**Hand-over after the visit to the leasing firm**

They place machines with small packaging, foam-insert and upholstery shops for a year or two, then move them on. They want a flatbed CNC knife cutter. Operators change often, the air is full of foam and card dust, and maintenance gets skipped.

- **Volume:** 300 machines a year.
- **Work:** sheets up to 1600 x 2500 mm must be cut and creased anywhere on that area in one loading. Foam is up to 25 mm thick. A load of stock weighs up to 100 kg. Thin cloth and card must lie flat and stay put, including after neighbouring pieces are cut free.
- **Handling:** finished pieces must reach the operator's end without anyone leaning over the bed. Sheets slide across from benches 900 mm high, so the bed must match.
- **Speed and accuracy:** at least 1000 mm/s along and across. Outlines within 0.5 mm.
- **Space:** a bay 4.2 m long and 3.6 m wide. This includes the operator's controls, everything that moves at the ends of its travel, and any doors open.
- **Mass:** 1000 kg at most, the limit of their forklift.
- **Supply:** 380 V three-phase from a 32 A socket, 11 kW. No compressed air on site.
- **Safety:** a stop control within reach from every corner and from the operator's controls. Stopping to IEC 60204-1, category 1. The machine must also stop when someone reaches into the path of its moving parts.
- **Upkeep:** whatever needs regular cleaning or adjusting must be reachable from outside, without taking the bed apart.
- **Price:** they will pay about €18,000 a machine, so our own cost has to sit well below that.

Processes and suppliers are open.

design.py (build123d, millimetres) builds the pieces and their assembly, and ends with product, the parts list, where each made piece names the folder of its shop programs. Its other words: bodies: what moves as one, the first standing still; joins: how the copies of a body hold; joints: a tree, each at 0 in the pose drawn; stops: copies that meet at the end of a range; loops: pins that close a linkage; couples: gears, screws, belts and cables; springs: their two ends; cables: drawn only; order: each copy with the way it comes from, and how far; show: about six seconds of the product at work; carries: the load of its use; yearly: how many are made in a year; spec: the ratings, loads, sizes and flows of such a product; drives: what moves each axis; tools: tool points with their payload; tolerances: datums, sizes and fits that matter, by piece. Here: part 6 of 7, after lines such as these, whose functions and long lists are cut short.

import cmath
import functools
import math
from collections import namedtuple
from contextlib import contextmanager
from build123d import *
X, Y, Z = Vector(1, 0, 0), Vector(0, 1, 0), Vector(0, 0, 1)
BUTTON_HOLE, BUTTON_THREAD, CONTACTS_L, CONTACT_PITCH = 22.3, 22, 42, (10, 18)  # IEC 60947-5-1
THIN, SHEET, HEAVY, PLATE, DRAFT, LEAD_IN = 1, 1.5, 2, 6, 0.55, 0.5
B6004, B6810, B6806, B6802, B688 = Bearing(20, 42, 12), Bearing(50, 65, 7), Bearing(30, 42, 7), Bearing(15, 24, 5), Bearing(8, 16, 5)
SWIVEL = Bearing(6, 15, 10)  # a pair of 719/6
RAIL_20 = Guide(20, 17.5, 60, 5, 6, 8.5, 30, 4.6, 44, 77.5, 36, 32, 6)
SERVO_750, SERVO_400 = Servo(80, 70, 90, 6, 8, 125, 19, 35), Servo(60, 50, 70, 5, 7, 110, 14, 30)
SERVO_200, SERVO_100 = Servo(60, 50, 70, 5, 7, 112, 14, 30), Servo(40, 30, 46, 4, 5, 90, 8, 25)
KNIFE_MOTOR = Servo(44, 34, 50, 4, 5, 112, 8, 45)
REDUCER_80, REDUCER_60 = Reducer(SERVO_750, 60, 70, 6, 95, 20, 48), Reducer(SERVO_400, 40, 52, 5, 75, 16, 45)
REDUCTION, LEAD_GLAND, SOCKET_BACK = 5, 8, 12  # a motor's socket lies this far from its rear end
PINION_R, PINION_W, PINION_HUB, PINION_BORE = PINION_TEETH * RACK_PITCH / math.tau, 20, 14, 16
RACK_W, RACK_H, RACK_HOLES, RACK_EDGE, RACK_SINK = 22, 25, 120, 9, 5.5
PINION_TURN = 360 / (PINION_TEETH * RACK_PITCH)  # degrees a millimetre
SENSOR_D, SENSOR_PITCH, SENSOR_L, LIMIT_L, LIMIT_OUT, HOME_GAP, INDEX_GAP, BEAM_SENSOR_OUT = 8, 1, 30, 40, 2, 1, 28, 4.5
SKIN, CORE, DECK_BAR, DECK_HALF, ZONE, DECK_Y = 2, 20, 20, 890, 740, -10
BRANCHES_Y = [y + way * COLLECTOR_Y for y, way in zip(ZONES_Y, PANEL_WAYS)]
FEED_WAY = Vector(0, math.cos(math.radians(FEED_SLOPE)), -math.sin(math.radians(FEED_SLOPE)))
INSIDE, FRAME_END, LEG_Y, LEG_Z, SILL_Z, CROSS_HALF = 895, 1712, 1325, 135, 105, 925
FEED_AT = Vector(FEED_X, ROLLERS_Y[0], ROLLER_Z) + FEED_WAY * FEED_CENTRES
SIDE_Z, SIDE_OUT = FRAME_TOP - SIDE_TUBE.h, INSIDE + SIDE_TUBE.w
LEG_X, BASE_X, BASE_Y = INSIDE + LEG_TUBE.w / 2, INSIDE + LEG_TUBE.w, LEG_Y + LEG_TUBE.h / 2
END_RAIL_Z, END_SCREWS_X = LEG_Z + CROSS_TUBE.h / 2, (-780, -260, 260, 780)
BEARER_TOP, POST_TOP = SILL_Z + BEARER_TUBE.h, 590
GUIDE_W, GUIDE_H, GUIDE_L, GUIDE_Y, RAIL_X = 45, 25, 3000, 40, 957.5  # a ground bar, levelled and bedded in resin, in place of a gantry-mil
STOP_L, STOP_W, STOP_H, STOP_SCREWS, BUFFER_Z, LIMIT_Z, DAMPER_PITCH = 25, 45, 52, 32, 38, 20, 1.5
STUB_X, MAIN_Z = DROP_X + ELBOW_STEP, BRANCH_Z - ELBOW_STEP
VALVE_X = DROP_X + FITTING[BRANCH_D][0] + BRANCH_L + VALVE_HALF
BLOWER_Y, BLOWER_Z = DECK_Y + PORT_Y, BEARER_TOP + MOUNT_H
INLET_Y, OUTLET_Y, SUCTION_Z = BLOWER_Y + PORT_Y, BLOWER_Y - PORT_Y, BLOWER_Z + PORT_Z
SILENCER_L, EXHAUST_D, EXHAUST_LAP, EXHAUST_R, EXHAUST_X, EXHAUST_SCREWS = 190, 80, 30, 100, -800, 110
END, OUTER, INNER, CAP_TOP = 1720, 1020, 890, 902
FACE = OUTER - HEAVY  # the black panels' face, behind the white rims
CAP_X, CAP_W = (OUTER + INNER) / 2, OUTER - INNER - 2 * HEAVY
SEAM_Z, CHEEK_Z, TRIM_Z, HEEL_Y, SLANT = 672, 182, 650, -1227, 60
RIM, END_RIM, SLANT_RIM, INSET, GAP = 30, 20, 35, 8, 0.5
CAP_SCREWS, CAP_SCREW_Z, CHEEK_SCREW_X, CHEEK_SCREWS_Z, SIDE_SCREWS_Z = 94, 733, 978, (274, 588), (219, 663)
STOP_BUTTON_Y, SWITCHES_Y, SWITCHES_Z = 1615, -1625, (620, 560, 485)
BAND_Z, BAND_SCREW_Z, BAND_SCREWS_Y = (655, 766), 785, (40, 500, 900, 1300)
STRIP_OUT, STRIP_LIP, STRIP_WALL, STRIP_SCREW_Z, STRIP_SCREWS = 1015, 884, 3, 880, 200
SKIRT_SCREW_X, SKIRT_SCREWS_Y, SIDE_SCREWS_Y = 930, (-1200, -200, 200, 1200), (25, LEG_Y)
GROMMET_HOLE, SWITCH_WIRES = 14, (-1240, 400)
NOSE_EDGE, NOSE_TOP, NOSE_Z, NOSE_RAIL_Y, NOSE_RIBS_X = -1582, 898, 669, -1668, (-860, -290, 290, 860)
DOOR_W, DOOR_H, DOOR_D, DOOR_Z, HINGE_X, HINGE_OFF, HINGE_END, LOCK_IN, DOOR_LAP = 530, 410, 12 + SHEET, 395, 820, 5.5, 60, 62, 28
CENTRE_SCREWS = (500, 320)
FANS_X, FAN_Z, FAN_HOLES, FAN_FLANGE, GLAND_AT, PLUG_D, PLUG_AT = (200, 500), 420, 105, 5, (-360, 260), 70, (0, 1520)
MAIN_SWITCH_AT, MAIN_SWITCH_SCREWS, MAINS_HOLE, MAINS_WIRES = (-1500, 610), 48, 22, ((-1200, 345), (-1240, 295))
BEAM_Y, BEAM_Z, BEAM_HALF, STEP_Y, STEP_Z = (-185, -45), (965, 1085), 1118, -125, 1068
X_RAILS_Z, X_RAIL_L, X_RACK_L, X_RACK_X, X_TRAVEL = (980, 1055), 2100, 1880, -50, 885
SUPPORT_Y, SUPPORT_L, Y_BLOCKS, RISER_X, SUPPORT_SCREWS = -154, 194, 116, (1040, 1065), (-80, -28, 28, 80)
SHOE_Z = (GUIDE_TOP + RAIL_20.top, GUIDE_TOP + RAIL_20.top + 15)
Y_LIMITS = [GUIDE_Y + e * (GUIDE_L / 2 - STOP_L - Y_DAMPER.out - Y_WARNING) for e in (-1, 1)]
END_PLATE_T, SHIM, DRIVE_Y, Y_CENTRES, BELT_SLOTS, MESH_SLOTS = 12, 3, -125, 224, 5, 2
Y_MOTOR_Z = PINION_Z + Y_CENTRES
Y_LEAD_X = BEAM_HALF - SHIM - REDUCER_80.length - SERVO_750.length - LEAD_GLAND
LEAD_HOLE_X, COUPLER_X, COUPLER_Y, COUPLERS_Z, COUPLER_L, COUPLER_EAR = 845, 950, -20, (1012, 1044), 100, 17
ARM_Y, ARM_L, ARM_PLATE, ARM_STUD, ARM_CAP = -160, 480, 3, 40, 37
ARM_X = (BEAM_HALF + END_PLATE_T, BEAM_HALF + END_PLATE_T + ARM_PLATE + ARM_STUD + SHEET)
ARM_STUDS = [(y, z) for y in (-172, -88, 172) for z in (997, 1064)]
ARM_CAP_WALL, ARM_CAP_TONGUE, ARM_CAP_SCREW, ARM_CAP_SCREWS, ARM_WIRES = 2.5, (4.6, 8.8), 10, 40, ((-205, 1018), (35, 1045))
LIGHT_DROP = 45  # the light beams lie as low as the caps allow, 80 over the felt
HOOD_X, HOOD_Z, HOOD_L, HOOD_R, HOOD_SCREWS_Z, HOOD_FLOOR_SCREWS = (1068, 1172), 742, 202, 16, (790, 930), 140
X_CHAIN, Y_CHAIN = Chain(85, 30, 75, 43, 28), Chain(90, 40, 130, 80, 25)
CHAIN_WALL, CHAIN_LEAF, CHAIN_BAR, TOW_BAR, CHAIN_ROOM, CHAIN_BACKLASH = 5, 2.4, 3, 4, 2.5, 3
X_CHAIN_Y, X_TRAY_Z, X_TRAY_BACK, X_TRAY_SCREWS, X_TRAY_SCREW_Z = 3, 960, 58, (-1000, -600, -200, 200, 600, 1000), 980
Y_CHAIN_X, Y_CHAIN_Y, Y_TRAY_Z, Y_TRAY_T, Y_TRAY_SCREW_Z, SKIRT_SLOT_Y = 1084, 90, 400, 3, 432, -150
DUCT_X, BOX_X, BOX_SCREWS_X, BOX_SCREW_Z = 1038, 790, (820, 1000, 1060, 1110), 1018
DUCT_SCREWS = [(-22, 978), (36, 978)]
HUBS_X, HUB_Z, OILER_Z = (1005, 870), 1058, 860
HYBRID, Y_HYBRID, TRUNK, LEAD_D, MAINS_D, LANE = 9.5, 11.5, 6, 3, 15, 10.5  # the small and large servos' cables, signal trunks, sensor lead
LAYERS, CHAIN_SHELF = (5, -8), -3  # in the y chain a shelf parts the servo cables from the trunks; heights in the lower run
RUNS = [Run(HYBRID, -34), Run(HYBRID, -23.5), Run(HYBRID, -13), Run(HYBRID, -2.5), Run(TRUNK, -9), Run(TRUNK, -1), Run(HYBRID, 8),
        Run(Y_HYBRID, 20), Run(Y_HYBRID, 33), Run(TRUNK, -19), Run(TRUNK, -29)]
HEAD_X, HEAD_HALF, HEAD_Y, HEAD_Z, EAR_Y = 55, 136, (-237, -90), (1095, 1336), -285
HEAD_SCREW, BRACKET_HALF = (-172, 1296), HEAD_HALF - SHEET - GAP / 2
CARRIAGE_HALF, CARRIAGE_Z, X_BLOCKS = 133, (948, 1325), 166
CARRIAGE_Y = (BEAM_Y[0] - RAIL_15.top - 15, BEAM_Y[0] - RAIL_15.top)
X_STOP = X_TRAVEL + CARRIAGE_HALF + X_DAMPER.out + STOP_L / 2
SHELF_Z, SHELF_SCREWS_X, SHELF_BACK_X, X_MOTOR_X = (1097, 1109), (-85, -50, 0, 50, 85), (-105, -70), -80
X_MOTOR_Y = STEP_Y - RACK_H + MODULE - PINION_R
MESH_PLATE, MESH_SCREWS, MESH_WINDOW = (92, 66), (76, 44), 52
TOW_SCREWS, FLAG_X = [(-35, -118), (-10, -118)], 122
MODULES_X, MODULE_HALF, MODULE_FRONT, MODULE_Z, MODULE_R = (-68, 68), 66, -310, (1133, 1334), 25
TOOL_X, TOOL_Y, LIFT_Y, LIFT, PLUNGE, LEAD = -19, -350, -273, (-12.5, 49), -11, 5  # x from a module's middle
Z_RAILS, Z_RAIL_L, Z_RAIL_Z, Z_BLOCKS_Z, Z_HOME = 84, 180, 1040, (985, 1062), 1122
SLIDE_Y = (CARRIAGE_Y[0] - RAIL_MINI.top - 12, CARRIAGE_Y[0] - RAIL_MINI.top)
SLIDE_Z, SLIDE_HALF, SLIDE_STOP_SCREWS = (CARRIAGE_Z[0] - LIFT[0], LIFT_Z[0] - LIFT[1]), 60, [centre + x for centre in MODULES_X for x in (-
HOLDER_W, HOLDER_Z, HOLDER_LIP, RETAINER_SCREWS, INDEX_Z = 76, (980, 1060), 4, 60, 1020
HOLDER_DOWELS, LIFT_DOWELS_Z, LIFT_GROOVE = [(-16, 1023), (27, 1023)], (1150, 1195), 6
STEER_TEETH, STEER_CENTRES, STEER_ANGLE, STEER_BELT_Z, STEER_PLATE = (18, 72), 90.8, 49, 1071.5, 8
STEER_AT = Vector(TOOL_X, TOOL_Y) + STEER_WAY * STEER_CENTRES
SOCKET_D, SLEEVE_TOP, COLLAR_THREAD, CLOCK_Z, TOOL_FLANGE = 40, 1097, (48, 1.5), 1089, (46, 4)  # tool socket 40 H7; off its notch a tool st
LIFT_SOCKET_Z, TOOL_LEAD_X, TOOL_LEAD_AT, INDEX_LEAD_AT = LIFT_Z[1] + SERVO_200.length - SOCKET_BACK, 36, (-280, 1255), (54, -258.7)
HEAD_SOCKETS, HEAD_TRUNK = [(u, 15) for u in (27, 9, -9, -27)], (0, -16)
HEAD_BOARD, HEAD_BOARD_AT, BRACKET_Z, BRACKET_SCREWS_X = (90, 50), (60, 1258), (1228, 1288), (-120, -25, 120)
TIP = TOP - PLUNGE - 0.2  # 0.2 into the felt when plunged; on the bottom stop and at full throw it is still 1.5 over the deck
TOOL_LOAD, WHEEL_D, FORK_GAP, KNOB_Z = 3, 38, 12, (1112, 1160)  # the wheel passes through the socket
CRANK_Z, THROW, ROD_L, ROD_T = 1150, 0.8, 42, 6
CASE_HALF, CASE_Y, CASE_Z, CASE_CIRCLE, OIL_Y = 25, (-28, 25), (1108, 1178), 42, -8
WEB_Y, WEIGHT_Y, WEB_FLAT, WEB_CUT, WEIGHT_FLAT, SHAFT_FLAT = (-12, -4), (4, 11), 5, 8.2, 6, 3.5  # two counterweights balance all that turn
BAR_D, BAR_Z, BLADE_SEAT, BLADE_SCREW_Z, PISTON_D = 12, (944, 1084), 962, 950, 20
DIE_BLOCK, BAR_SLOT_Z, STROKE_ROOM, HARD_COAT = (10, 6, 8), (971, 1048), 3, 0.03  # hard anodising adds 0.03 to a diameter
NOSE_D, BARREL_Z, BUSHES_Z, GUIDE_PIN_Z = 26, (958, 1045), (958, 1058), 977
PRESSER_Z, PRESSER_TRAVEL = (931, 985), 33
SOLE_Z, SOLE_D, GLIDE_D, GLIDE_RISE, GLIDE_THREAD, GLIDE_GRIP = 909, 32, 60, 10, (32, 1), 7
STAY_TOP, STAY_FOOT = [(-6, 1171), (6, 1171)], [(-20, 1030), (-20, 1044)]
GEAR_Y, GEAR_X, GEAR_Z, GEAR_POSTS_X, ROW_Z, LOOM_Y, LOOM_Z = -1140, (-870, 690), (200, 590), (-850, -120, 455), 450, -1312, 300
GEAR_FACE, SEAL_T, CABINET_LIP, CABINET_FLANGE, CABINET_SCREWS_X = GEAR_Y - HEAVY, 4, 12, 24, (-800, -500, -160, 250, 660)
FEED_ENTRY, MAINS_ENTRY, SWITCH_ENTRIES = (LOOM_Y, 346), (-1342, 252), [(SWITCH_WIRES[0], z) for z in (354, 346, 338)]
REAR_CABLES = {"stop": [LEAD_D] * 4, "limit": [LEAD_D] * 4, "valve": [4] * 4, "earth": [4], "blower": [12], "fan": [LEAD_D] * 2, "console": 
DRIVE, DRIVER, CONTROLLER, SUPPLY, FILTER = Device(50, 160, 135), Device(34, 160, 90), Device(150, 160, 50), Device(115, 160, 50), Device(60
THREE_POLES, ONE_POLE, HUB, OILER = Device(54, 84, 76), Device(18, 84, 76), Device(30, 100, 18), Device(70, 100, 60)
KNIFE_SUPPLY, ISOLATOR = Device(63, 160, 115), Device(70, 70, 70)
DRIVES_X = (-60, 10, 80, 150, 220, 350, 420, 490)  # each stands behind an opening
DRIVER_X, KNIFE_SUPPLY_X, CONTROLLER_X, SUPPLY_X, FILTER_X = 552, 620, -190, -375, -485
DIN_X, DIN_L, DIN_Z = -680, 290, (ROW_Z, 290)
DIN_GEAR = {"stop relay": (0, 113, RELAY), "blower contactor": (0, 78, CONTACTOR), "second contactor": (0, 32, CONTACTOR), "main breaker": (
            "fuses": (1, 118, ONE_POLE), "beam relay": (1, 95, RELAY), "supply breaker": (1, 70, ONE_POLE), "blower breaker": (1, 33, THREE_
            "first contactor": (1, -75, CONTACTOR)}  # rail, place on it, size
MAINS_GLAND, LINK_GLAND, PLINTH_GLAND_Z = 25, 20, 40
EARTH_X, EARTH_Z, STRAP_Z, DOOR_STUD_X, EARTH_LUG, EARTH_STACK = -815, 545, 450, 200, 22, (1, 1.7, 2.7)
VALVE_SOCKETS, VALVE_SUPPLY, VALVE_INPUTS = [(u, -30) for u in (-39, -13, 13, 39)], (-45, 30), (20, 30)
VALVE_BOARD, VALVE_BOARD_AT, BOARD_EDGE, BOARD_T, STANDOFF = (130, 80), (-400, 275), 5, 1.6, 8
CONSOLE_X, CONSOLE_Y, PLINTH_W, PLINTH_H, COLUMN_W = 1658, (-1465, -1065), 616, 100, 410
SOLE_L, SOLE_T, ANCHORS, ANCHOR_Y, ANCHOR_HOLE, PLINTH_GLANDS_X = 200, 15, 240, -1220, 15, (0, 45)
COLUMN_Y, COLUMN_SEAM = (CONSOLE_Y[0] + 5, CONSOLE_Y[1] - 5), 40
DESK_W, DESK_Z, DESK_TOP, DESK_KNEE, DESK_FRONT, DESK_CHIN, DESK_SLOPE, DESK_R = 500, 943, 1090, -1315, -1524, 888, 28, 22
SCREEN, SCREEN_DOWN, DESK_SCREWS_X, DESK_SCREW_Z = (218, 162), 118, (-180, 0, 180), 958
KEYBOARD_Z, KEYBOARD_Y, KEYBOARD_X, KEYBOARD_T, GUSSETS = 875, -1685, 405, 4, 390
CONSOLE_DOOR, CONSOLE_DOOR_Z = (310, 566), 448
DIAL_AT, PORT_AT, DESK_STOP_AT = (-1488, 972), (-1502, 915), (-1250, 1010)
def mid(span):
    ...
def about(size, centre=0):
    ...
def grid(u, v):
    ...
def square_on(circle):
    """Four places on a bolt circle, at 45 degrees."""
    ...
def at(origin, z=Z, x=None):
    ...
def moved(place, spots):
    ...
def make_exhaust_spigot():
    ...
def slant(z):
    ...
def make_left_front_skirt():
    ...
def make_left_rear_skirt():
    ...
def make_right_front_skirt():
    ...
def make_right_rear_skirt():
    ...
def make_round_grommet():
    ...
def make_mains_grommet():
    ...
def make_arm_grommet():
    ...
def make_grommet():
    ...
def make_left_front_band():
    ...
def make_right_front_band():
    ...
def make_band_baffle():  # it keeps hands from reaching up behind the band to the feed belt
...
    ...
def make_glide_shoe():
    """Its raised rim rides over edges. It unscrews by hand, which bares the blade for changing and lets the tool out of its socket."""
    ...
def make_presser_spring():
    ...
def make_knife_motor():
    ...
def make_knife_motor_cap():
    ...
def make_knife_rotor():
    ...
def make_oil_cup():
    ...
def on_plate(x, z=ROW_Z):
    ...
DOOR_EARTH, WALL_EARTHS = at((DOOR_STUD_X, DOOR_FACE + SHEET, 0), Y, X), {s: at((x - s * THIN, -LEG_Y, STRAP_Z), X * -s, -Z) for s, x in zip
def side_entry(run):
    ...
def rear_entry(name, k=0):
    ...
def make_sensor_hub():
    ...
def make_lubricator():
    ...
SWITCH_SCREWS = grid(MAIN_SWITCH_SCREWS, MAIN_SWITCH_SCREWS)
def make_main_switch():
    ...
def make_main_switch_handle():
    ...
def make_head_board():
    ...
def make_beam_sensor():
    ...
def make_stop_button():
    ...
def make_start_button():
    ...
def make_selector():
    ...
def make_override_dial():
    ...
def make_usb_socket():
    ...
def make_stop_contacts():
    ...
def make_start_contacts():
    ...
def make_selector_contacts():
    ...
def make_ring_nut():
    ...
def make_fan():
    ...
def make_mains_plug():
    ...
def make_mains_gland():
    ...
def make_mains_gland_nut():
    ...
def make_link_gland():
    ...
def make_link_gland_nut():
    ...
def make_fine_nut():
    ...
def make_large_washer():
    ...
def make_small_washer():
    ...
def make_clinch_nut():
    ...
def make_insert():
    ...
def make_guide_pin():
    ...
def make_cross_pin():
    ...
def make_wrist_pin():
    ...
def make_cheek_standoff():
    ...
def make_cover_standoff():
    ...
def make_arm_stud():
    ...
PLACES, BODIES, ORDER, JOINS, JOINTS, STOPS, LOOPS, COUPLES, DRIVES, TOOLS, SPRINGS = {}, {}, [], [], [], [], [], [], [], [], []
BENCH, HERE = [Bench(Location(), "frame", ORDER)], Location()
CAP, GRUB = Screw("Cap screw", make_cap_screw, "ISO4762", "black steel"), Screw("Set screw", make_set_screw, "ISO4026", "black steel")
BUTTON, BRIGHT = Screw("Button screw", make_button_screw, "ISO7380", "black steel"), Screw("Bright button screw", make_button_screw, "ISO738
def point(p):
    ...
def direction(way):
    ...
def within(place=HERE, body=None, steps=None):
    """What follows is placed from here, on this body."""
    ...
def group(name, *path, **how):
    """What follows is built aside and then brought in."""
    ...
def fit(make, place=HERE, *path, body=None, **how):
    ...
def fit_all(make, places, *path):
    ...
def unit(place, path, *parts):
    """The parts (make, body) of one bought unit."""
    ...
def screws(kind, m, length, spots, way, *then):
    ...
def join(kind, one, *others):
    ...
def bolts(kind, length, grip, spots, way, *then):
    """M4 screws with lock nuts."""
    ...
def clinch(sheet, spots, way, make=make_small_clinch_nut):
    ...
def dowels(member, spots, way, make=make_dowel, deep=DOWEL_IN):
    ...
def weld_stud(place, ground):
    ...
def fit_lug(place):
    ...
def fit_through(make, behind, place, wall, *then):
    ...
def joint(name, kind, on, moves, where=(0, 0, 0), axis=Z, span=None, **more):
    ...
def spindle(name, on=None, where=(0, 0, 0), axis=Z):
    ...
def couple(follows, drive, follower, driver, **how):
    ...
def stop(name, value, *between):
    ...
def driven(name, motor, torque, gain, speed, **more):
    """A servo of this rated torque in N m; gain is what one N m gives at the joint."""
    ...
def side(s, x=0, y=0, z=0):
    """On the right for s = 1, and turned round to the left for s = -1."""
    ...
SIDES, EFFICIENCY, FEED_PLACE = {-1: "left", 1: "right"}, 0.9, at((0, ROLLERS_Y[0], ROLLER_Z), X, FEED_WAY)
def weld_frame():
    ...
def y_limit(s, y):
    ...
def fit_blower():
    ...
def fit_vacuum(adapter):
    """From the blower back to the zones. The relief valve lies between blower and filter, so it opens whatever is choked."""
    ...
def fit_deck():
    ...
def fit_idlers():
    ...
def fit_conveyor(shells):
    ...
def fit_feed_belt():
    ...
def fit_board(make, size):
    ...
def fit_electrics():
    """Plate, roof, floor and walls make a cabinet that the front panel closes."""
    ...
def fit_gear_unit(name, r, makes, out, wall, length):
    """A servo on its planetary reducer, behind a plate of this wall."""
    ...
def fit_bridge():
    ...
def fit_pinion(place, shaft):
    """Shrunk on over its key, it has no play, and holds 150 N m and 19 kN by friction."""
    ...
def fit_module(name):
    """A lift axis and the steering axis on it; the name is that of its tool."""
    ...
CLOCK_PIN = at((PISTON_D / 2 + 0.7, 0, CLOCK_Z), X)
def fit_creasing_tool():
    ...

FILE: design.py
def fit_knife():
    lift, steer, crank = "knife lift", "knife steer", at((0, 0, CRANK_Z), Y, X)
    with group("oscillating knife", Z * 220):
        barrel = fit(make_knife_barrel)
        for z, way in zip(BUSHES_Z, (-Z, Z)):
            join("press", fit(make_bar_bush, Pos(0, 0, z), way * 70), barrel)
        join("press", fit(make_guide_pin, CLOCK_PIN, X * 30), barrel)
        fit(make_lock_collar, HERE, Z * 90)
        neck = unit(Pos(0, 0, CASE_Z[0]), [Z * 70], (make_neck_bearing_inner, None), (make_neck_bearing_outer, lift))
        join("press", neck[0], barrel)
        fit(make_neck_circlip, Pos(0, 0, NECK_Z[0]), Z * 30)
        with group("plunger", Z * 190):
            with within(body="blade bar"):  # the bar turns with the barrel under a piston that doesn't
                fit(make_blade_bar)
                unit(Pos(0, 0, BAR_Z[1]), [Z * 20], (make_swivel_bearing_inner, None), (make_swivel_bearing_outer, "piston"))
                fit(make_small_washer, Pos(0, 0, BAR_Z[1] + SWIVEL.width), Z * 20)
                screws(CAP, 3, 8, [(0, 0, BAR_Z[1] + SWIVEL.width + 0.5)], -Z)
            piston = fit(make_piston, HERE, Z * 30, body="piston")
            fit(make_piston_nut, HERE, Z * -150, body="piston")
            die = fit(make_die_block, Pos(0, 0, GUIDE_PIN_Z), X * 20)
            with group("connecting rod", Z * 30), within(at((THROW, 0, CRANK_Z), Y, (-THROW, 0, -ROD_L)), "rod"):
                rod = fit(make_connecting_rod)
                inner, outer = unit(Pos(0, 0, -B6802.width / 2), [Z * 20], (make_rod_bearing_inner, "oscillate"), (make_rod_bearing_outer, None))
                join("press", rod, outer, fit(make_wrist_bush, Pos(ROD_L, 0, -ROD_T / 2), Z * 20))
            join("press", fit(make_wrist_pin, at((0, -9, WRIST_Z), Y), Y * 30, body="piston"), piston)
        join("glue", neck[1], fit(make_crank_case, HERE, Z * 70, body=lift))
        with within(crank, lift):
            with group("knife motor", Z * -60):
                motor = unit(Pos(0, 0, CASE_Y[0]), [], (make_knife_motor, None), (make_knife_rotor, spindle("oscillate")), (make_knife_motor_cap, None))
                with within(body="oscillate"):
                    join("press", fit(make_eccentric, Pos(THROW, 0), Z * 40), inner)
                    screws(GRUB, 4, 6, [(0, -SHAFT_FLAT - 6, OIL_Y)], Y)
            screws(CAP, 4, 12, [(x, y, CASE_Y[0] - KNIFE_MOTOR.flange) for x, y in square_on(KNIFE_MOTOR.circle)], Z)
            with within(body="oscillate"):
                fit(make_crank_spacer, HERE, Z * 40)
                screws(GRUB, 4, 6, [(0, -SHAFT_FLAT - 6, mid(WEIGHT_Y))], Y, Y * -20)
            join("press", unit(Pos(0, 0, END_BEARING_Y), [Z * 30], (make_small_bearing_inner, "oscillate"), (make_small_bearing_outer, None))[0], motor[1])
            fit(make_crank_cover, HERE, Z * 40)
            screws(CAP, 3, 10, [(x, y, CASE_Y[1] + 4) for x, y in square_on(CASE_CIRCLE)], -Z)
        fit(make_oil_cup, Pos(0, OIL_Y, CASE_Z[1]), Z * 20, body=lift)
        with within(body=lift):
            screws(BUTTON, 6, 8, [(0, mid(WEIGHT_Y), CASE_Z[1])], -Z)
        spring = fit(make_presser_spring, Pos(0, 0, PRESSER_Z[1]), Z * -120)
        foot = fit(make_presser_foot, HERE, Z * -60, body="presser")
        pin = join("press", fit(make_cross_pin, at((-16, 0, GUIDE_PIN_Z), X), X * 40), barrel, die)
        with within(body="blade bar"):
            blade = fit(make_blade, HERE, Z * -70)
            screws(GRUB, 3, 4, [(2.5 + 4, 0, BLADE_SCREW_Z)], -X)
    with within(body=lift):
        fit(make_torque_stay, HERE, X * 30)
        screws(CAP, 4, 8, [(CASE_HALF + HEAVY, y, z) for y, z in STAY_TOP] + [(HOLDER_W / 2 + HEAVY, y, z) for y, z in STAY_FOOT], -X)
    raised = {name: [0, 0, 40] for body in (lift, steer, "knife steering rotor", "oscillate", "rod", "piston", "blade bar", "presser") for name in BODIES[body]}
    fit(make_glide_shoe, HERE, Z * -GLIDE_GRIP, Y * -100, body="presser", aside=raised)  # it is screwed on with the lift run up
    spindle("rod", "oscillate", (THROW, 0, CRANK_Z), Y)
    joint("piston", "slide", lift, "piston", (0, 0, WRIST_Z), Z, about(STROKE_ROOM))  # this range and the next are the room that there is; the crank uses 1.6 of it
    joint("stroke", "slide", steer, "blade bar", (0, 0, GUIDE_PIN_Z), Z, about(STROKE_ROOM))
    LOOPS.append({"between": ["rod", "piston"], "at": point((0, 0, WRIST_Z)), "axis": direction(Y)})
    LOOPS.append({"between": ["piston", "blade bar"], "type": "ball", "at": point((0, 0, BAR_Z[1] + SWIVEL.width / 2)), "axis": direction(Z)})
    joint("presser", "slide", steer, "presser", (0, 0, GUIDE_PIN_Z), Z, (0, PRESSER_TRAVEL))
    for end in (0, PRESSER_TRAVEL):
        stop("presser", end, foot, pin)
    SPRINGS.append({"copy": spring, "from": [steer, point((0, 0, BARREL_Z[1]))], "to": ["presser", point((0, 0, PRESSER_Z[1]))]})
    DRIVES.append({"joint": "oscillate", "by": motor[:2], "rated": 0.08, "peak": 0.2, "speed": 18000 * 6})
    TOOLS.append({"on": barrel, "at": point((0, 0, TIP)), "payload_kg": TOOL_LOAD})


def fit_head():
    joint("x", "slide", "bridge", "carriage", (0, CARRIAGE_Y[1], mid(X_RAILS_Z)), X, about(2 * X_TRAVEL, -HEAD_X))
    with group("carriage", Y * -200, aside={"X block-3": [-70, 0, 0]}):
        fit(make_motor_shelf)
        with within(Pos(X_MOTOR_X, X_MOTOR_Y, SHELF_Z[1])):
            with group("x drive", Z * 60):
                fit(make_mesh_plate)
                with within(at((0, 0, PLATE), -Z, Y)):
                    motor, output = fit_gear_unit("x", REDUCER_60, (make_x_reducer, make_x_reducer_input, make_x_reducer_output, make_x_motor, make_x_rotor), "x pinion", PLATE, 16)
                    with within(body="x pinion"):
                        couple("x pinion", "x", fit_pinion(at((0, 0, SHELF_Z[1] + PLATE - STEP_Z - RACK_W / 2), -Z, X), output), "X rack-1", ratio=-PINION_TURN)
            screws(CAP, 5, 16, [(x, y, PLATE) for x, y in grid(*MESH_SCREWS)], -Z)
        plate = fit(make_carriage_plate, HERE, Y * -30)
        dowels(plate, [(centre + TOOL_X, CARRIAGE_Y[0], z) for centre in MODULES_X for z in LIFT_DOWELS_Z], -Y)
        screws(CAP, 5, 20, [(x, CARRIAGE_Y[0] + 5.5, mid(SHELF_Z)) for x in SHELF_SCREWS_X], Y)
        fit_all(make_large_washer, [at((x, CARRIAGE_Y[1], mid(X_RAILS_Z)), Y) for x in about(2 * FLAG_X)], Y * 20)
        screws(CAP, 10, 16, [(x, CARRIAGE_Y[1] + 2, mid(X_RAILS_Z)) for x in about(2 * FLAG_X)], -Y)  # the limit switches see these heads
        fit(make_slide_stop, Pos(0, 0, CARRIAGE_Z[0]), Z * -20)
        screws(BUTTON, 6, 16, [(x, mid(CARRIAGE_Y), CARRIAGE_Z[0] - PLATE) for x in SLIDE_STOP_SCREWS], Z)
    screws(CAP, 4, 16, [(x, CARRIAGE_Y[0] + 4.5, z) for x, z in x_block_screws()], Y)
    driven("x", motor, 1.3, REDUCTION * 1000 / PINION_R, 1200)
    with group("board bracket", Z * 120):
        bracket = fit(make_board_bracket)
        for s in SIDES:
            clinch(bracket, [(s * (BRACKET_HALF - HEAVY), *HEAD_SCREW)], X * -s)
    screws(CAP, 4, 10, [(x, CARRIAGE_Y[1] + HEAVY, mid(BRACKET_Z)) for x in BRACKET_SCREWS_X], -Y)
    with within(HEAD_BOARD_PLACE):
        fit_board(make_head_board, HEAD_BOARD)
    for name, x, fit_tool in zip(("crease", "knife"), MODULES_X, (fit_creasing_tool, fit_knife)):
        with within(Pos(x, 0)):
            fit_module(name)
            with within(Pos(TOOL_X, TOOL_Y), f"{name} steer"):
                fit_tool()
                screws(GRUB, 3, 12, [(0, -TOOL_FLANGE[0] / 2 - 12, COLLAR_SCREW_Z)], Y)
    fit(make_round_grommet, at((MODULES_X[1] + MODULE_HALF, *TOOL_LEAD_AT), -X), X * 30)
    fit(make_tow_bracket, HERE, Z * 60)
    screws(BUTTON, 4, 10, tow_bracket_screws()[:2], -Z)
    screws(BUTTON, 4, 6, tow_bracket_screws()[2:], -Z)
    fit(make_head_cover, HERE, Z * 400)
    screws(BUTTON, 4, 10, [(x, HEAD_Y[1], mid(SHELF_Z)) for x in SHELF_BACK_X], -Y)
    for s in SIDES:
        screws(BUTTON, 4, 8, [(s * HEAD_HALF, *HEAD_SCREW)], X * -s)


def fit_side_covers():
    for s, skirts, bands in ((-1, (make_left_front_skirt, make_left_rear_skirt), (make_left_front_band, make_left_rear_band)),
                             (1, (make_right_front_skirt, make_right_rear_skirt), (make_right_front_band, make_right_rear_band))):
        for make in skirts:
            fit(make, HERE, X * (300 * s))
        screws(BUTTON, 5, 12, [(s * SKIRT_SCREW_X, y, SILL_Z - SHEET) for y in SKIRT_SCREWS_Y], Z)
        screws(BUTTON, 5, 12, [(s * (BASE_X + SHEET), y, SIDE_SCREWS_Z[1]) for y in (-SIDE_SCREWS_Y[0], *SIDE_SCREWS_Y)], X * -s)
        fit_all(make_cheek_standoff, [at((s * (BASE_X + SHEET), -LEG_Y, z), X * s) for z in SIDE_SCREWS_Z], X * (90 * s))
        if s > 0:
            fit_feed_belt()
        way_out = (X * s, FEED_WAY * 95, X * (200 * s))
        with group(f"{SIDES[s]} front band", *way_out):
            front = fit(bands[0])
            if s > 0:
                join("weld", fit(make_band_baffle, Pos(0, slant(SEAM_Z) + SHEET), X * -80), front)
        rear = fit(bands[1], HERE, *way_out)
        screws(BUTTON, 4, 8, [(s * (SIDE_OUT + SHEET), e * y, BAND_SCREW_Z) for y in BAND_SCREWS_Y for e in (-1, 1)], X * -s)
        join("glue", fit(make_rubbing_strip, Pos(s * (FACE + HEAVY / 2), 0), X * (20 * s)), front, rear)


def lay_chain(axis, c, place, makes, towed_by):
    """The links go in one by one, from the fixed end to the moving one; the tray keeps the lower run straight."""
    with within(place):
        fit(makes[0], HERE, Z * 60)
        screws(CAP, 4, 8, chain_screws(c), -Z)
        before = BENCH[-1].body
        for k, (spot, bend) in enumerate(zip(link_places(c), chain_bends(c))):
            name = link_name(axis, k)
            fit(makes[1], spot, body=name, in_place="opened")  # its leaves spring over the pins before it
            joint(name, "hinge", before, name, spot.position, Y, [round(end - bend, 4) for end in (-CHAIN_BACKLASH * (k > 0), math.degrees(sharpest_bend(c)) + 1)], limp=True)
            before = name
        fit(makes[2], body=towed_by, in_place="opened")
        LOOPS.append({"between": [before, towed_by], "at": point((0, 0, c.h / 2 + 2 * c.r)), "axis": direction(Y)})


def link_name(axis, k):
    return f"{axis} chain {k + 1}"

def fit_cable_ways():
    fit(make_grommet, Pos(BASE_X, SKIRT_SLOT_Y, Y_TRAY_Z + Y_CHAIN.h / 2), X * 100)
    fit(make_round_grommet, at((BASE_X, *SWITCH_WIRES), X), X * 100)
    fit_all(make_mains_grommet, [at((BASE_X, *p), X) for p in MAINS_WIRES], X * 100)
    with group("side tray", X * 250):
        tray = fit(make_side_tray)
        join("weld", tray, *fit_all(make_tray_bracket, [Pos(0, y) for y in SIDE_SCREWS_Y], Z * -40))
        clinch(tray, moved(Y_CHAIN_AT, chain_screws(Y_CHAIN, -Y_TRAY_T)), -Z)
    screws(BUTTON, 5, 16, [(BASE_X + SHEET + Y_TRAY_T, y, z) for y in SIDE_SCREWS_Y for z in (SIDE_SCREWS_Z[0], Y_TRAY_SCREW_Z)], -X)
    lay_chain("y", Y_CHAIN, Y_CHAIN_AT, (make_y_fixed_end, make_y_chain_link, make_y_moving_end), "bridge")
    with within(body="bridge"):
        box_nuts = [(x, X_TRAY_BACK - HEAVY, BOX_SCREW_Z) for x in BOX_SCREWS_X]
        fit_all(make_motor_coupler, COUPLER_PLACES, Y * 60)
        screws(BUTTON, 4, 8, coupler_screws(3), -Y)
        with group("beam tray", Y * 60):
            tray = fit(make_beam_tray)
            clinch(tray, moved(X_CHAIN_AT, chain_screws(X_CHAIN, -HEAVY)), -Z)
            clinch(tray, box_nuts[:2], -Y)
        screws(BUTTON, 4, 8, [(x, BEAM_Y[1] + HEAVY, X_TRAY_SCREW_Z) for x in X_TRAY_SCREWS], -Y)
        lay_chain("x", X_CHAIN, X_CHAIN_AT, (make_x_fixed_end, make_x_chain_link, make_x_moving_end), "carriage")
        with group("cable duct", Z * 3, Y * 200):
            duct = fit(make_cable_duct)
            clinch(duct, [(ARM_X[0] - HEAVY, y, z) for y, z in DUCT_SCREWS], -X)
            clinch(duct, box_nuts[2:] + moved(OILER_AT, ears(OILER, -HEAVY)), -Y)
        screws(CAP, 4, 8, [(ARM_X[0] + ARM_PLATE, y, z) for y, z in DUCT_SCREWS], -X)
        screws(BUTTON, 4, 6, moved(Y_CHAIN_AT, towing_screws(Y_CHAIN, HEAVY)), -Z)
        fit(make_lubricator, OILER_AT, Y * 60)
        screws(CAP, 4, 8, moved(OILER_AT, ears(OILER)), -Y)


def arm_cap_place(s, e):
    return at((s * ARM_X[0], ARM_Y + e * ARM_L / 2, mid(BEAM_Z)), Z * (-s * e), X * s)


def fit_bridge_covers():
    for s, hand in SIDES.items():
        fit_all(make_arm_grommet, [at((s * ARM_X[0], y, z), X * s) for y, z in ARM_WIRES], X * (60 * s))
        with group(f"{hand} arm cover", X * (60 * s)):
            cover = fit(make_arm_cover, side(s, 0, ARM_Y))
            join("weld", cover, *fit_all(make_arm_stud, [at((s * (ARM_X[0] + ARM_PLATE), ARM_Y + y, z), X * s) for y, z in ARM_STUDS], X * (-60 * s)))
        screws(BRIGHT, 4, 10, [(s * ARM_X[0], ARM_Y + y, z) for y, z in ARM_STUDS], X * s)
        for e, end in ((-1, "front"), (1, "rear")):
            with within(arm_cap_place(s, e)), group(f"{hand} {end} arm cap", Y * -40):
                cap, low = fit(make_arm_cap), s * e * LIGHT_DROP
                join("press", cap, *fit_all(make_insert, [at((ARM_PLATE, ARM_CAP_SCREW, z), -X) for z in about(ARM_CAP_SCREWS)], X * -20))  # pressed in hot
                fit(make_fine_nut, at((ARM_CAP_WALL + 0.23, -ARM_CAP / 2, low), X, Z), Y * 60)
                fit(make_beam_sensor, at((-BEAM_SENSOR_OUT, -ARM_CAP / 2, low), -X), X * -40)
                fit(make_fine_nut, at((0.12, -ARM_CAP / 2, low), -X, Z), X * -20)
                fit(make_blanking_plug, at((0.1, -ARM_CAP / 2, -low), X), X * -20)
        screws(BRIGHT, 3, 8, [(s * ARM_X[0], y, z) for y, z in arm_cap_screws()], X * s)
        with within(side(s, 0, SUPPORT_Y)):
            with group(f"{hand} hood", X * 120):
                join("weld", fit(make_drive_hood), fit(make_hood_floor, HERE, Z * -20))
            screws(BRIGHT, 4, 10, [(BEAM_HALF + END_PLATE_T / 2, -HOOD_L / 2, z) for z in HOOD_SCREWS_Z], Y)
            screws(BRIGHT, 4, 10, [(BEAM_HALF + END_PLATE_T / 2, y, HOOD_Z - SHEET) for y in about(HOOD_FLOOR_SCREWS)], Z)
    with group("cable box", Z * 100):
        fit(make_cable_box)
        for place in HUB_PLACES:
            fit(make_sensor_hub, place, Y * -120)
            bolts(BRIGHT, 10, 2 + HEAVY, moved(place, ears(HUB, -HEAVY)), -Y)
    screws(BUTTON, 4, 8, [(x, X_TRAY_BACK + HEAVY, BOX_SCREW_Z) for x in BOX_SCREWS_X], -Y)


def hang_door(name, make, h, place, panel):
    with within(place):
        with group(name, Y * -60):
            leaf = fit(make, body=name)
            for z in about(h - 2 * HINGE_END):
                knuckle, barrel = unit(Pos(0, 0, z), [X * -20], (make_hinge_knuckle, None), (make_hinge_barrel, name))
                join("weld", knuckle, panel)
                join("weld", barrel, leaf)
        joint(name, "hinge", "frame", name, span=(-90, 0), after={f"{name} latch": 90}, holds_by="hand")
        stop(name, -90, barrel, knuckle)
    return leaf


def fit_latch(name, w, place):
    latch, way_out = f"{name} latch", (Z * -150, Y * 700)
    with within(place * at((HINGE_OFF + w - LOCK_IN, DOOR_FACE, 0), -Y, X), name):
        body, handle = unit(HERE, [Z * 30], (make_latch_body, None), (make_latch_handle, latch))
        fit(make_ring_nut, Pos(0, 0, -SHEET), *way_out)
        with within(body=latch):
            fit(make_latch_tongue, HERE, *way_out)
            screws(BUTTON, 5, 10, [(0, 0, TONGUE_Z[0])], Z, *way_out)
        joint(latch, "hinge", name, latch, span=(0, 90), holds_by=[body, handle])


DOOR_PLACES = {s: at((s * HINGE_X, -SHEET - HINGE_OFF, DOOR_Z), Z * -s, X * -s) for s in SIDES}  # on the front panel


def fit_end_covers():
    for s in SIDES:
        fit(make_edge_strip, side(s, 0, DECK_Y), Y * 3400)
        screws(BUTTON, 4, 12, [(s * (INNER + STRIP_WALL), y, STRIP_SCREW_Z) for y in strip_screws()], X * -s)
    with within(Pos(0, -BASE_Y)):
        with group("front panel", Y * -400):
            panel = fit(make_front_panel)
            clinch(panel, [(x, 0, DOOR_Z + z) for x, z in grid(*CENTRE_SCREWS)], Y, make_clinch_nut)
            for s, hand in SIDES.items():
                leaf = hang_door(f"{hand} door", make_door, DOOR_H, DOOR_PLACES[s], panel)
                with within(DOOR_PLACES[s], f"{hand} door"):
                    weld_stud(DOOR_EARTH, leaf)
            for s, hand in SIDES.items():
                fit_latch(f"{hand} door", DOOR_W, DOOR_PLACES[s])
                with within(DOOR_PLACES[s], f"{hand} door"):
                    fit_lug(DOOR_EARTH)
            fit_all(make_cover_standoff, [at((x, -SHEET, DOOR_Z + z), -Y) for x, z in grid(*CENTRE_SCREWS)], Y * -30)
            fit(make_centre_cover, Pos(0, -SHEET, DOOR_Z), Y * -40)
            screws(BUTTON, 5, 10, [(x, -SHEET - DOOR_D, DOOR_Z + z) for x, z in grid(*CENTRE_SCREWS)], Y)
        screws(BUTTON, 5, 12, [(x, -SHEET, z) for x, z in end_panel_screws()], Y)
    with within(side(-1, 0, BASE_Y)):
        with group("rear panel", Y * -60, Z * -10, Y * -400):
            clinch(fit(make_rear_panel), hatch_screws(0), Y, make_clinch_nut)
            for fan in FANS_X:
                fit(make_fan, at((-fan, 0, FAN_Z), Y, X), Y * 40)
                for z in about(FAN_HOLES):
                    bolts(BUTTON, 12, SHEET + FAN_FLANGE, [(x, -SHEET, FAN_Z + z) for x in about(FAN_HOLES, -fan)], Y, Z * z)
            fit(make_filter_hatch, Pos(0, -SHEET), Y * -30)
            screws(BUTTON, 5, 10, hatch_screws(-2 * SHEET), Y)
            fit(make_exhaust_spigot, at((-EXHAUST_X, 0, SUCTION_Z), Y, X), Y * 40)
            bolts(BUTTON, 10, SHEET + 1, [(x, -SHEET, SUCTION_Z) for x in about(EXHAUST_SCREWS, -EXHAUST_X)], Y)
            fit_through(make_mains_gland, make_mains_gland_nut, at((-GLAND_AT[0], -SHEET, GLAND_AT[1]), -Y), SHEET)
        screws(BUTTON, 5, 12, [(x, -SHEET, z) for x, z in end_panel_screws()], Y)
    for s, cheek, inner, outer in ((-1, make_left_cheek, make_inner_panel, make_left_cheek_panel), (1, make_right_cheek, make_switch_panel, make_right_cheek_panel)):
        with group(f"{SIDES[s]} cheek", Z * -46, Y * -400):
            rim = fit(make_inner_rim, Pos(s * (INNER + HEAVY / 2), 0))
            join("weld", rim, fit(inner, Pos(s * (INNER + HEAVY + SHEET / 2), 0), X * (20 * s)), fit(cheek, Pos(s * CAP_X, 0), X * (20 * s)))
            selector, start = (make_selector, make_selector_contacts), (make_start_button, make_start_contacts)
            for makes, z in zip((selector, start, selector) if s > 0 else (), SWITCHES_Z):
                fit_through(*makes, at((INNER + HEAVY, SWITCHES_Y, z), -X, Z), SHEET)
        with group(f"{SIDES[s]} cheek side", X * (90 * s)):
            panel = fit(outer)
            clinch(panel, [(s * CHEEK_SCREW_X, SHEET - FRAME_END, z) for z in CHEEK_SCREWS_Z], Y, make_clinch_nut)
            if s > 0:
                clinch(panel, feed_hatch_screws(FACE - SHEET), -X)
            join("weld", fit(make_outer_rim, Pos(s * (FACE + HEAVY / 2), 0), X * (20 * s)), panel, fit(make_cheek_heel, Pos(s * (FACE + BASE_X + 3) / 2, 0), X * (-80 * s)))
            if s > 0:
                fit(make_feed_belt_hatch, HERE, X * 30)
                screws(BUTTON, 4, 8, feed_hatch_screws(FACE + SHEET), -X)
                with within(at((FACE, *MAIN_SWITCH_AT), X, Y)):
                    fit(make_main_switch, Pos(0, 0, -SHEET), Z * -80)
                    fit(make_main_switch_handle, HERE, Z * 30)
                    screws(BUTTON, 4, 12, [(*p, 4) for p in SWITCH_SCREWS], -Z)
        screws(BUTTON, 5, 10, [(s * FACE, -LEG_Y, z) for z in SIDE_SCREWS_Z], X * -s)
        screws(BUTTON, 5, 16, [(s * CHEEK_SCREW_X, -END, z) for z in CHEEK_SCREWS_Z], Y)
        for e, name, cap, rim, panel in ((-1, "front", make_front_cap, make_front_cap_rim, make_front_cap_panel), (1, "rear", make_rear_cap, make_rear_cap_rim, make_rear_cap_panel)):
            with group(f"{SIDES[s]} {name} cap", Y * (200 * e)):
                panel = fit(panel, Pos(s * (FACE - SHEET / 2), 0))
                outside = join("weld", fit(rim, Pos(s * (FACE + HEAVY / 2), 0), X * (20 * s)), panel)
                join("weld", fit(cap, Pos(s * CAP_X, 0), X * (-20 * s)), outside, fit(rim, Pos(s * (INNER + HEAVY / 2), 0), X * (-20 * s)))
                fit_through(make_stop_button, make_stop_contacts, Pos(s * CAP_X, e * STOP_BUTTON_Y, CAP_TOP), HEAVY)
            screws(BUTTON, 5, 10, [(x, e * END, CAP_SCREW_Z) for x in about(CAP_SCREWS, s * CAP_X)], Y * -e)
    fit(make_nose_guard, HERE, Y * -150)
    screws(BUTTON, 5, 12, [(x, NOSE_RAIL_Y, NOSE_Z - SHEET) for x in END_SCREWS_X], Z)


def build_console():
    plinth = fit(make_plinth)
    join("weld", fit(make_sole_plate, HERE, Z * -30), plinth)
    column = join("weld", fit(make_column, HERE, Z * 30), plinth)
    hinges = Pos(-CONSOLE_DOOR[0] / 2 - HINGE_OFF, COLUMN_Y[0] - HINGE_OFF, CONSOLE_DOOR_Z)
    hang_door("console door", make_console_door, CONSOLE_DOOR[1], hinges, column)
    back = join("weld", fit(make_column_back, Pos(0, COLUMN_Y[1]), Y * 30), column, plinth)
    floor = join("weld", fit(make_desk_floor, HERE, Z * 30), column, back)
    clinch(floor, [(x, CONSOLE_Y[1] - 2 * SHEET, DESK_SCREW_Z) for x in DESK_SCREWS_X], -Y, make_clinch_nut)
    gussets = fit_all(make_shelf_gusset, [Pos(x, COLUMN_Y[0], KEYBOARD_Z) for x in about(GUSSETS)], Y * -60)
    join("weld", column, *gussets, join("weld", fit(make_keyboard_shelf, Pos(0, 0, KEYBOARD_Z), Z * 30), *gussets))
    fit_latch("console door", CONSOLE_DOOR[0], hinges)
    for x in PLINTH_GLANDS_X:
        fit_through(make_link_gland, make_link_gland_nut, at((x, CONSOLE_Y[1], PLINTH_GLAND_Z), Y, Z), SHEET, Z * -SOLE_L, X * -100)
    with group("desk", Z * 120):
        desk = fit(make_desk)
        for s, make in ((-1, make_left_desk_side), (1, make_right_desk_side)):
            join("weld", fit(make, Pos(s * (DESK_W - SHEET) / 2, 0), X * (20 * s)), desk)
        join("weld", fit(make_tool_trough, Pos(-DESK_W / 2, CONSOLE_Y[1], DESK_TOP), Z * 30), desk)
        with within(Location(SCREEN_PLANE)):
            fit(make_touch_screen, HERE, Z * 80)
            screws(CAP, 3, 6, [(x, y, -SHEET) for x, y in grid(SCREEN[0] - 12, SCREEN[1] - 12)], Z)
        for make, p, behind in ((make_override_dial, DIAL_AT, make_ring_nut), (make_usb_socket, PORT_AT, make_ring_nut), (make_stop_button, DESK_STOP_AT, make_stop_contacts)):
            fit_through(make, behind, at((DESK_W / 2, *p), X, Y), SHEET)
    screws(BRIGHT, 5, 10, [(x, CONSOLE_Y[1], DESK_SCREW_Z) for x in DESK_SCREWS_X], -Y)


weld_frame()
INLET = fit_blower()
IDLERS = fit_idlers()
fit_vacuum(INLET)
fit_deck()
fit_conveyor(IDLERS)
fit_electrics()
fit_bridge()
fit_side_covers()
fit_cable_ways()
with within(body="bridge"):
    fit_bridge_covers()
with within(Pos(HEAD_X, 0), "carriage"):
    fit_head()
fit_end_covers()
fit(make_mains_plug, at((*PLUG_AT, PLUG_D / 2), X), Y * 300)
with group("console", X * 300), within(Pos(CONSOLE_X, 0)):
    build_console()


# ======== Cables

CABLES = []  # ties hold them to the frame and to both ends of each chain; ties and plugs aren't drawn
FLOOR_LOOM_Z, LOOM_X, SIDE_DROP_Y, EARTH_WIRE, SAFETY_WIRE = BEARER_TOP + 10, 780, -900, "#9fc020 rubber", "yellow rubber"


def cable(d, *way, finish="black rubber"):
    """Through these corners with bends of three diameters; a body's name says what carries the corners after it."""
    body, corners, through = "frame", [], []
    for item in way:
        if isinstance(item, str):
            body = item
        else:
            corners.append((body, Vector(*item[:3]) if isinstance(item, tuple) else item, item[3] if isinstance(item, tuple) and len(item) > 3 else 3.1 * d))
    ways = [(b[1] - a[1]).normalized() for a, b in zip(corners, corners[1:])]
    for (body, p, r), a, b in zip(corners, ways[:1] + ways, ways + ways[-1:]):
        reach = r * math.tan(math.radians(a.get_angle(b)) / 2)
        for spot, heading in ((p - a * reach, a), (p + b * reach, b)) if reach > d / 2 else ((p, (a + b).normalized()),):
            if not through or (spot - Vector(through[-1][1])).length > 1:
                through.append([body, [round(v, 2) for v in spot], [round(v, 4) for v in heading]])
    CABLES.append({"d": d, "finish": finish, "through": through})


def socket(x, size, k=0):
    return Vector(x, GEAR_FACE - size.d + 5, ROW_Z + (2 * k - 3) * size.h / 9)


def terminal(name, up, x=0):
    rail, place, size = DIN_GEAR[name]
    return Vector(DIN_X + place + x, GEAR_FACE - size.d + 18, DIN_Z[rail] + up * (size.h / 2 - 9))


def lug(place):
    return moved(place, [(EARTH_LUG, 0, EARTH_STACK[1] + 3)])[0]


def from_side(end, entry):
    """Through the cabinet's wall, along a loom, and into a socket."""
    y, z = entry
    return [(GEAR_X[1], y, z), (end.X, y, z), (end.X, y, end.Z), end]


def from_rear(end, behind, *name):
    """From this far along y, through the cabinet's back, and into a socket."""
    x, z = rear_entry(*name)
    front = LOOM_Y + 30 + x / 10
    return [(x, behind, z), (x, front, z), (end.X, front, end.Z), end]


def link(d, start, end, out=0, **look):
    front = min(start.Y, end.Y) - 3.2 * d - 5 - out
    cable(d, start, (start.X, front, start.Z), (end.X, front, end.Z), end, **look)


def in_chain(axis, c, place, lane, layer=0):
    return [item for k, spot in enumerate(link_places(c)) for item in (link_name(axis, k), (*moved(place * spot, [(c.pitch / 2, lane, -layer)])[0], 0))]


def to_bridge(k, start, lane, top=X_TRAY_Z + X_CHAIN.h / 2):
    """Out of the cabinet, through the skirt and the long chain, and up the duct to a lane of the beam's tray."""
    (d, off), entry = RUNS[k], side_entry(RUNS[k])
    layer, loom, x, y = LAYERS[d == TRUNK], LOOM_X + off + 75 * (d == TRUNK), Y_CHAIN_X + off, SKIRT_SLOT_Y - off
    low, high = about(2 * (Y_CHAIN.r - layer), Y_TRAY_Z + Y_CHAIN.h / 2 + Y_CHAIN.r)
    return [*from_side(start, entry)[::-1], (loom, *entry), (loom, -1000, entry[1]), (loom, -400, low), (loom, y, low), (x, y, low), (x, Y_CHAIN_Y, low),
            *in_chain("y", Y_CHAIN, Y_CHAIN_AT, off, layer), "bridge", (x, Y_CHAIN_Y, high), (x, lane, high), (x, lane, top)]


def in_head(*spots):
    return [p if isinstance(p, str) else Vector(p) + X * HEAD_X for p in spots]


def to_head(k, start, y):
    lane, x = X_CHAIN_Y + (k - 3) * LANE, HEAD_X + 42 + k * LANE
    low, high = about(2 * X_CHAIN.r, X_TRAY_Z + X_CHAIN.h / 2 + X_CHAIN.r)
    return [*to_bridge(k, start, lane), (HEAD_X, lane, low), *in_chain("x", X_CHAIN, X_CHAIN_AT, lane - X_CHAIN_Y), "carriage", (x, lane, high), (x, y, high)]


def head_socket(p):
    return in_head(*moved(HEAD_BOARD_PLACE, [(*p, STANDOFF + BOARD_T)]))[0]


def wire_head():
    drives, steer_z = [socket(x, DRIVE) for x in DRIVES_X], SLIDE_Z[1] + STEER_PLATE + SERVO_100.length - SOCKET_BACK
    z = SHELF_Z[1] + PLATE + REDUCER_60.length + SERVO_400.length - SOCKET_BACK
    cable(HYBRID, *to_head(0, drives[2], -105), *in_head((X_MOTOR_X, -105, z), (X_MOTOR_X, X_MOTOR_Y + SERVO_400.frame / 2, z)))
    for n, (name, centre, lanes) in enumerate(zip(("crease", "knife"), MODULES_X, ((1, 2), (3, 6)))):
        x, y = centre + TOOL_X, -125 - 35 * n
        cable(HYBRID, *to_head(lanes[0], drives[3 + n], y), *in_head(*[(0, y, LIFT_SOCKET_Z)] * (x < 0), (x, y, LIFT_SOCKET_Z), (x, LIFT_Y + SERVO_200.frame / 2, LIFT_SOCKET_Z)))
        x = centre + STEER_AT.X
        cable(HYBRID, *to_head(lanes[1], drives[5 + n], -155 + 55 * n), *in_head((x, -155, steer_z), f"{name} lift", (x, STEER_AT.Y + SERVO_100.frame / 2, steer_z)))
        home, index, x = head_socket(HEAD_SOCKETS[2 * n]), head_socket(HEAD_SOCKETS[2 * n + 1]), centre + INDEX_LEAD_AT[0]
        cable(LEAD_D, "carriage", *in_head((centre, SLIDE_Y[1] + HOME_GAP + SENSOR_L, Z_HOME), (centre, -202, Z_HOME), (centre, -202, 1145), (centre + 24, -202, 1150)),
              home + (0, 24, -70), home + Y * 24, home, finish="grey rubber")
        cable(LEAD_D, f"{name} lift", *in_head((centre + TOOL_X + INDEX_GAP + SENSOR_L, TOOL_Y, INDEX_Z), (x, TOOL_Y, INDEX_Z), (x, INDEX_LEAD_AT[1], INDEX_Z), (x, INDEX_LEAD_AT[1], 1155),
                                              "carriage", (x, -185, 1175)), index + (0, 30, -50), index + Y * 30, index, finish="grey rubber")
    trunk = head_socket(HEAD_TRUNK)
    cable(TRUNK, *to_head(4, socket(CONTROLLER_X + 20, CONTROLLER), -150), (trunk.X, -150, trunk.Z), trunk, finish="grey rubber")
    x, (y, z), out, motor = MODULES_X[1] + TOOL_LEAD_X, TOOL_LEAD_AT, HEAD_HALF + 20, TOOL_Y + CASE_Y[0] - 15
    cable(TRUNK, *to_head(5, socket(DRIVER_X, DRIVER), -138), *in_head((x, -138, LIFT_SOCKET_Z), (x, y, LIFT_SOCKET_Z), (x, y, z), (out, y, z), (out, y, CRANK_Z), "knife lift",
                                                                  (out - 40, motor, CRANK_Z), (MODULES_X[1] + TOOL_X + 20, motor, CRANK_Z)))


def wire_bridge():
    for k, s, z in zip((7, 8), (1, -1), COUPLERS_Z):
        cable(Y_HYBRID, *to_bridge(k, socket(DRIVES_X[k - 7], DRIVE), COUPLER_Y, z), (COUPLER_X + COUPLER_L / 2, COUPLER_Y, z))
        cable(Y_HYBRID, "bridge", (s * Y_LEAD_X, DRIVE_Y, Y_MOTOR_Z), (LEAD_HOLE_X, DRIVE_Y, z), (LEAD_HOLE_X, COUPLER_Y, z), (COUPLER_X - COUPLER_L / 2, COUPLER_Y, z))
    for k, x, lane, start, look in zip((9, 10), HUBS_X, (44, 51), (socket(CONTROLLER_X, CONTROLLER), terminal("beam relay", -1)), ("grey rubber", "black rubber")):
        cable(TRUNK, *to_bridge(k, start, lane), (x - 30, lane, X_TRAY_Z + X_CHAIN.h / 2), (x - 30, lane, HUB_Z - HUB.w / 2), finish=look)
    (near, low), (far, high) = ARM_WIRES
    for s in SIDES:
        tails = [moved(arm_cap_place(s, e), [(SENSOR_L - BEAM_SENSOR_OUT, -ARM_CAP / 2, s * e * LIGHT_DROP), (38, -ARM_CAP / 2, s * e * LIGHT_DROP), (38, -ARM_CAP / 2, 0), (38, 20, 0)]) for e in (-1, 1)]
        limit = [(s * (X_STOP - STOP_L / 2 - LIMIT_OUT + LIMIT_L), near, low), (s * 1150, near, low), (s * 1150, near, 1052), (s * 1150, -60, 1052)]
        for k, (start, hub) in enumerate(((tails[0] + [(s * 1168, -190, 1052), (s * 1168, -60, 1052)], HUBS_X[1]), (limit, HUBS_X[0]), (tails[1], HUBS_X[1]))):
            y, port = far + 3.2 * (k - 1), Vector(hub + s * (36 - 12 * k), X_TRAY_BACK - HUB.d, HUB_Z + 9)
            front = port.Y - 28 - 4 * k
            along = [(-1060, 48 + 3.2 * k, X_TRAY_Z + 4), (700, 48 + 3.2 * k, X_TRAY_Z + 4), (740, 48 + 3.2 * k, 1000), (805, front, 1020)] if s < 0 else [(1075, front, port.Z)]
            cable(LEAD_D, "bridge", *start, (s * 1160, y, high), (s * 1110, y, high), *along, (port.X, front, port.Z), port, finish="grey rubber")
        start, x, z = Vector(Y_CHAIN_X - OILER.w / 2, X_TRAY_BACK + 20 + 10 * s, OILER_Z - 8), s * (DUCT_X - 10), OILER_Z - 8
        over = [(-x, start.Y, z), (-x, -20, 950), (x, -20, 950), (x, -20, z)] if s < 0 else [(x, start.Y, z)]
        front, rear = about(Y_BLOCKS - RAIL_20.block_l + 13, SUPPORT_Y)  # oil enters each block from the side, clear of the end stops
        cable(4, "bridge", start, *over, (x, rear, z), (s * (RAIL_X + RAIL_20.block_w / 2 - GAP), rear, z), finish="white plastic")
        cable(4, "bridge", (s * RAIL_X, rear - 6.5, z + 4), (s * RAIL_X, front + 6.5, z + 4), finish="white plastic")

def wire_base():
    valves, face, (_, entry_z) = on_plate(*VALVE_BOARD_AT), STANDOFF + BOARD_T, rear_entry("stop")
    for k, (s, e) in enumerate(grid(2, 2)):
        lane, gap, low, limit = s * (CROSS_HALF + 5), s * (INSIDE - 3), 834 + 9 * e, Y_LIMITS[e > 0]
        button = [(s * CAP_X, e * STOP_BUTTON_Y, z) for z in (CAP_TOP - HEAVY - CONTACTS_L, low)] + [(s * CAP_X, e * (1525 + 45 * e), low), (lane, e * (1518 + 45 * e), low)]
        tail = [*moved(y_limit(s, limit), [(0, 0, -SENSOR_L)]), (gap, limit, mid(SHOE_Z)), (gap, limit, low - 5 * e), (lane, limit - 70 * e, low - 5 * e)]
        for n, (name, start, end) in enumerate((("stop", button, terminal("stop relay", 1, 3 * k - 9)), ("limit", tail, socket(CONTROLLER_X - 24 + 6 * k, CONTROLLER, 2)))):
            y, z = SIDE_DROP_Y + 8 * k + 4 * n, start[-1][2]  # under the side beam the leads turn outward, 45 clear of the felt's edge
            cable(LEAD_D, *start, (lane, y, z), (gap, y, z), (gap, y, SIDE_Z - 12), (lane, y, SIDE_Z - 12), (lane, y, entry_z), *from_rear(end, y, name, k), finish="grey rubber")
    for k, (z, entry) in enumerate(zip(SWITCHES_Z, SWITCH_ENTRIES)):
        (y, low), x, end = SWITCH_WIRES, 962 + 4 * k, terminal("stop relay", -1, -9) if k == 1 else socket(CONTROLLER_X - 24 + 3 * k, CONTROLLER)
        low += 3.2 * (1 - k)
        cable(LEAD_D, (INNER + HEAVY + SHEET + CONTACTS_L, SWITCHES_Y, z), (x, SWITCHES_Y, z), (x, -1420, low), (x, y, low), (800, y, low), (720, *entry), (end.X + 60, *entry),
              (end.X, end.Y - 24, entry[1]), end - Y * 24, end, finish="grey rubber")
    for k, (y, end) in enumerate(zip(BRANCHES_Y, moved(valves, [(*p, face) for p in VALVE_SOCKETS]))):
        x, turn = VALVE_X - 5 * k, -1040 - 5 * k
        cable(4, (x, y + 135, MAIN_Z), (x, y + 175, MAIN_Z), (x, y + 175, FLOOR_LOOM_Z), (x, turn, FLOOR_LOOM_Z), *from_rear(end, turn, "valve", k))
    cable(12, (0, BLOWER_Y - 55, 525), (0, -300, 525), (0, -300, 200), (0, -950, 200), *from_rear(terminal("blower contactor", -1), -1070, "blower"))
    for k, x in enumerate(FANS_X):
        cable(LEAD_D, (x, BASE_Y - 12, FAN_Z - 60), (x, BASE_Y - 12, 260), (x, 1250, FLOOR_LOOM_Z), (x, -950, FLOOR_LOOM_Z), *from_rear(terminal("fuses", -1, 3 * k + 3), -1080, "fan", k))
    tail = FEED_AT + (-192, 0, -35)
    cable(HYBRID, tail, (tail.X, tail.Y, FEED_ENTRY[1]), (tail.X, *FEED_ENTRY), *from_side(socket(DRIVES_X[7], DRIVE) + Z * 10, FEED_ENTRY))
    (x, z), (into, out), lane, cheek, under = GLAND_AT, MAINS_WIRES, INSIDE - 22, FACE - 22, MAIN_SWITCH_AT[1] - ISOLATOR.h / 2
    line, load = about(-30, MAIN_SWITCH_AT[0])
    cable(MAINS_D, (*PLUG_AT, PLUG_D / 2), (x, PLUG_AT[1], PLUG_D / 2), (x, PLUG_AT[1], z), (x, 1150, z), (lane, 1150, 200), (lane, into[0], 200), (lane, *into), (cheek, *into),
          (cheek, line, into[1]), (cheek, line, under))  # outside the gland it is drawn short
    cable(MAINS_D, (cheek, load, under), (cheek, load, out[1]), (cheek, *out), (lane - 8, *out), (lane - 8, *MAINS_ENTRY), *from_side(terminal("terminals", -1), MAINS_ENTRY))


def wire_console():
    screen = SCREEN_PLANE.from_local_coords((0, 0, -32)) + X * CONSOLE_X
    below, button = screen - SCREEN_PLANE.z_dir * 40, Vector(CONSOLE_X + DESK_W / 2 - SHEET - CONTACTS_L, *DESK_STOP_AT)
    for k, (start, end) in enumerate((([screen, below], socket(CONTROLLER_X - 12, CONTROLLER)), ([button, button - X * 110], terminal("stop relay", 1, 3)))):
        x, y = CONSOLE_X + PLINTH_GLANDS_X[k], -830 + 12 * k
        cable(REAR_CABLES["console"][k], *start, (x, mid(CONSOLE_Y), 760), (x, mid(CONSOLE_Y), PLINTH_GLAND_Z), (x, -1010, PLINTH_GLAND_Z), (x, -950, 5), (x, y, 5),
              (rear_entry("console", k)[0], y, 5), *from_rear(end, y, "console", k))
    for k, p in enumerate((DIAL_AT, PORT_AT)):
        start, over = Vector(CONSOLE_X + DESK_W / 2 - 13, *p), X * (20 + 15 * k)
        cable(LEAD_D, start, start - X * 25, (start.X - 50, start.Y, 965), below + over, screen + over, finish="grey rubber")


def wire_contacts():
    """The cores of each button's cable part, and go to a terminal each."""
    for name, cores in (("Stop contacts", 4), ("Start contacts", 4), ("Selector contacts", 2)):
        for place in PLACES[name]:
            for x, y in grid(*CONTACT_PITCH)[:cores]:
                cable(1, *moved(place, [(0, 0, -CONTACTS_L - 4), (x, y, -CONTACTS_L - 4), (x, y, 4 - CONTACTS_L)]), finish="brown rubber" if y > 0 else "blue rubber")
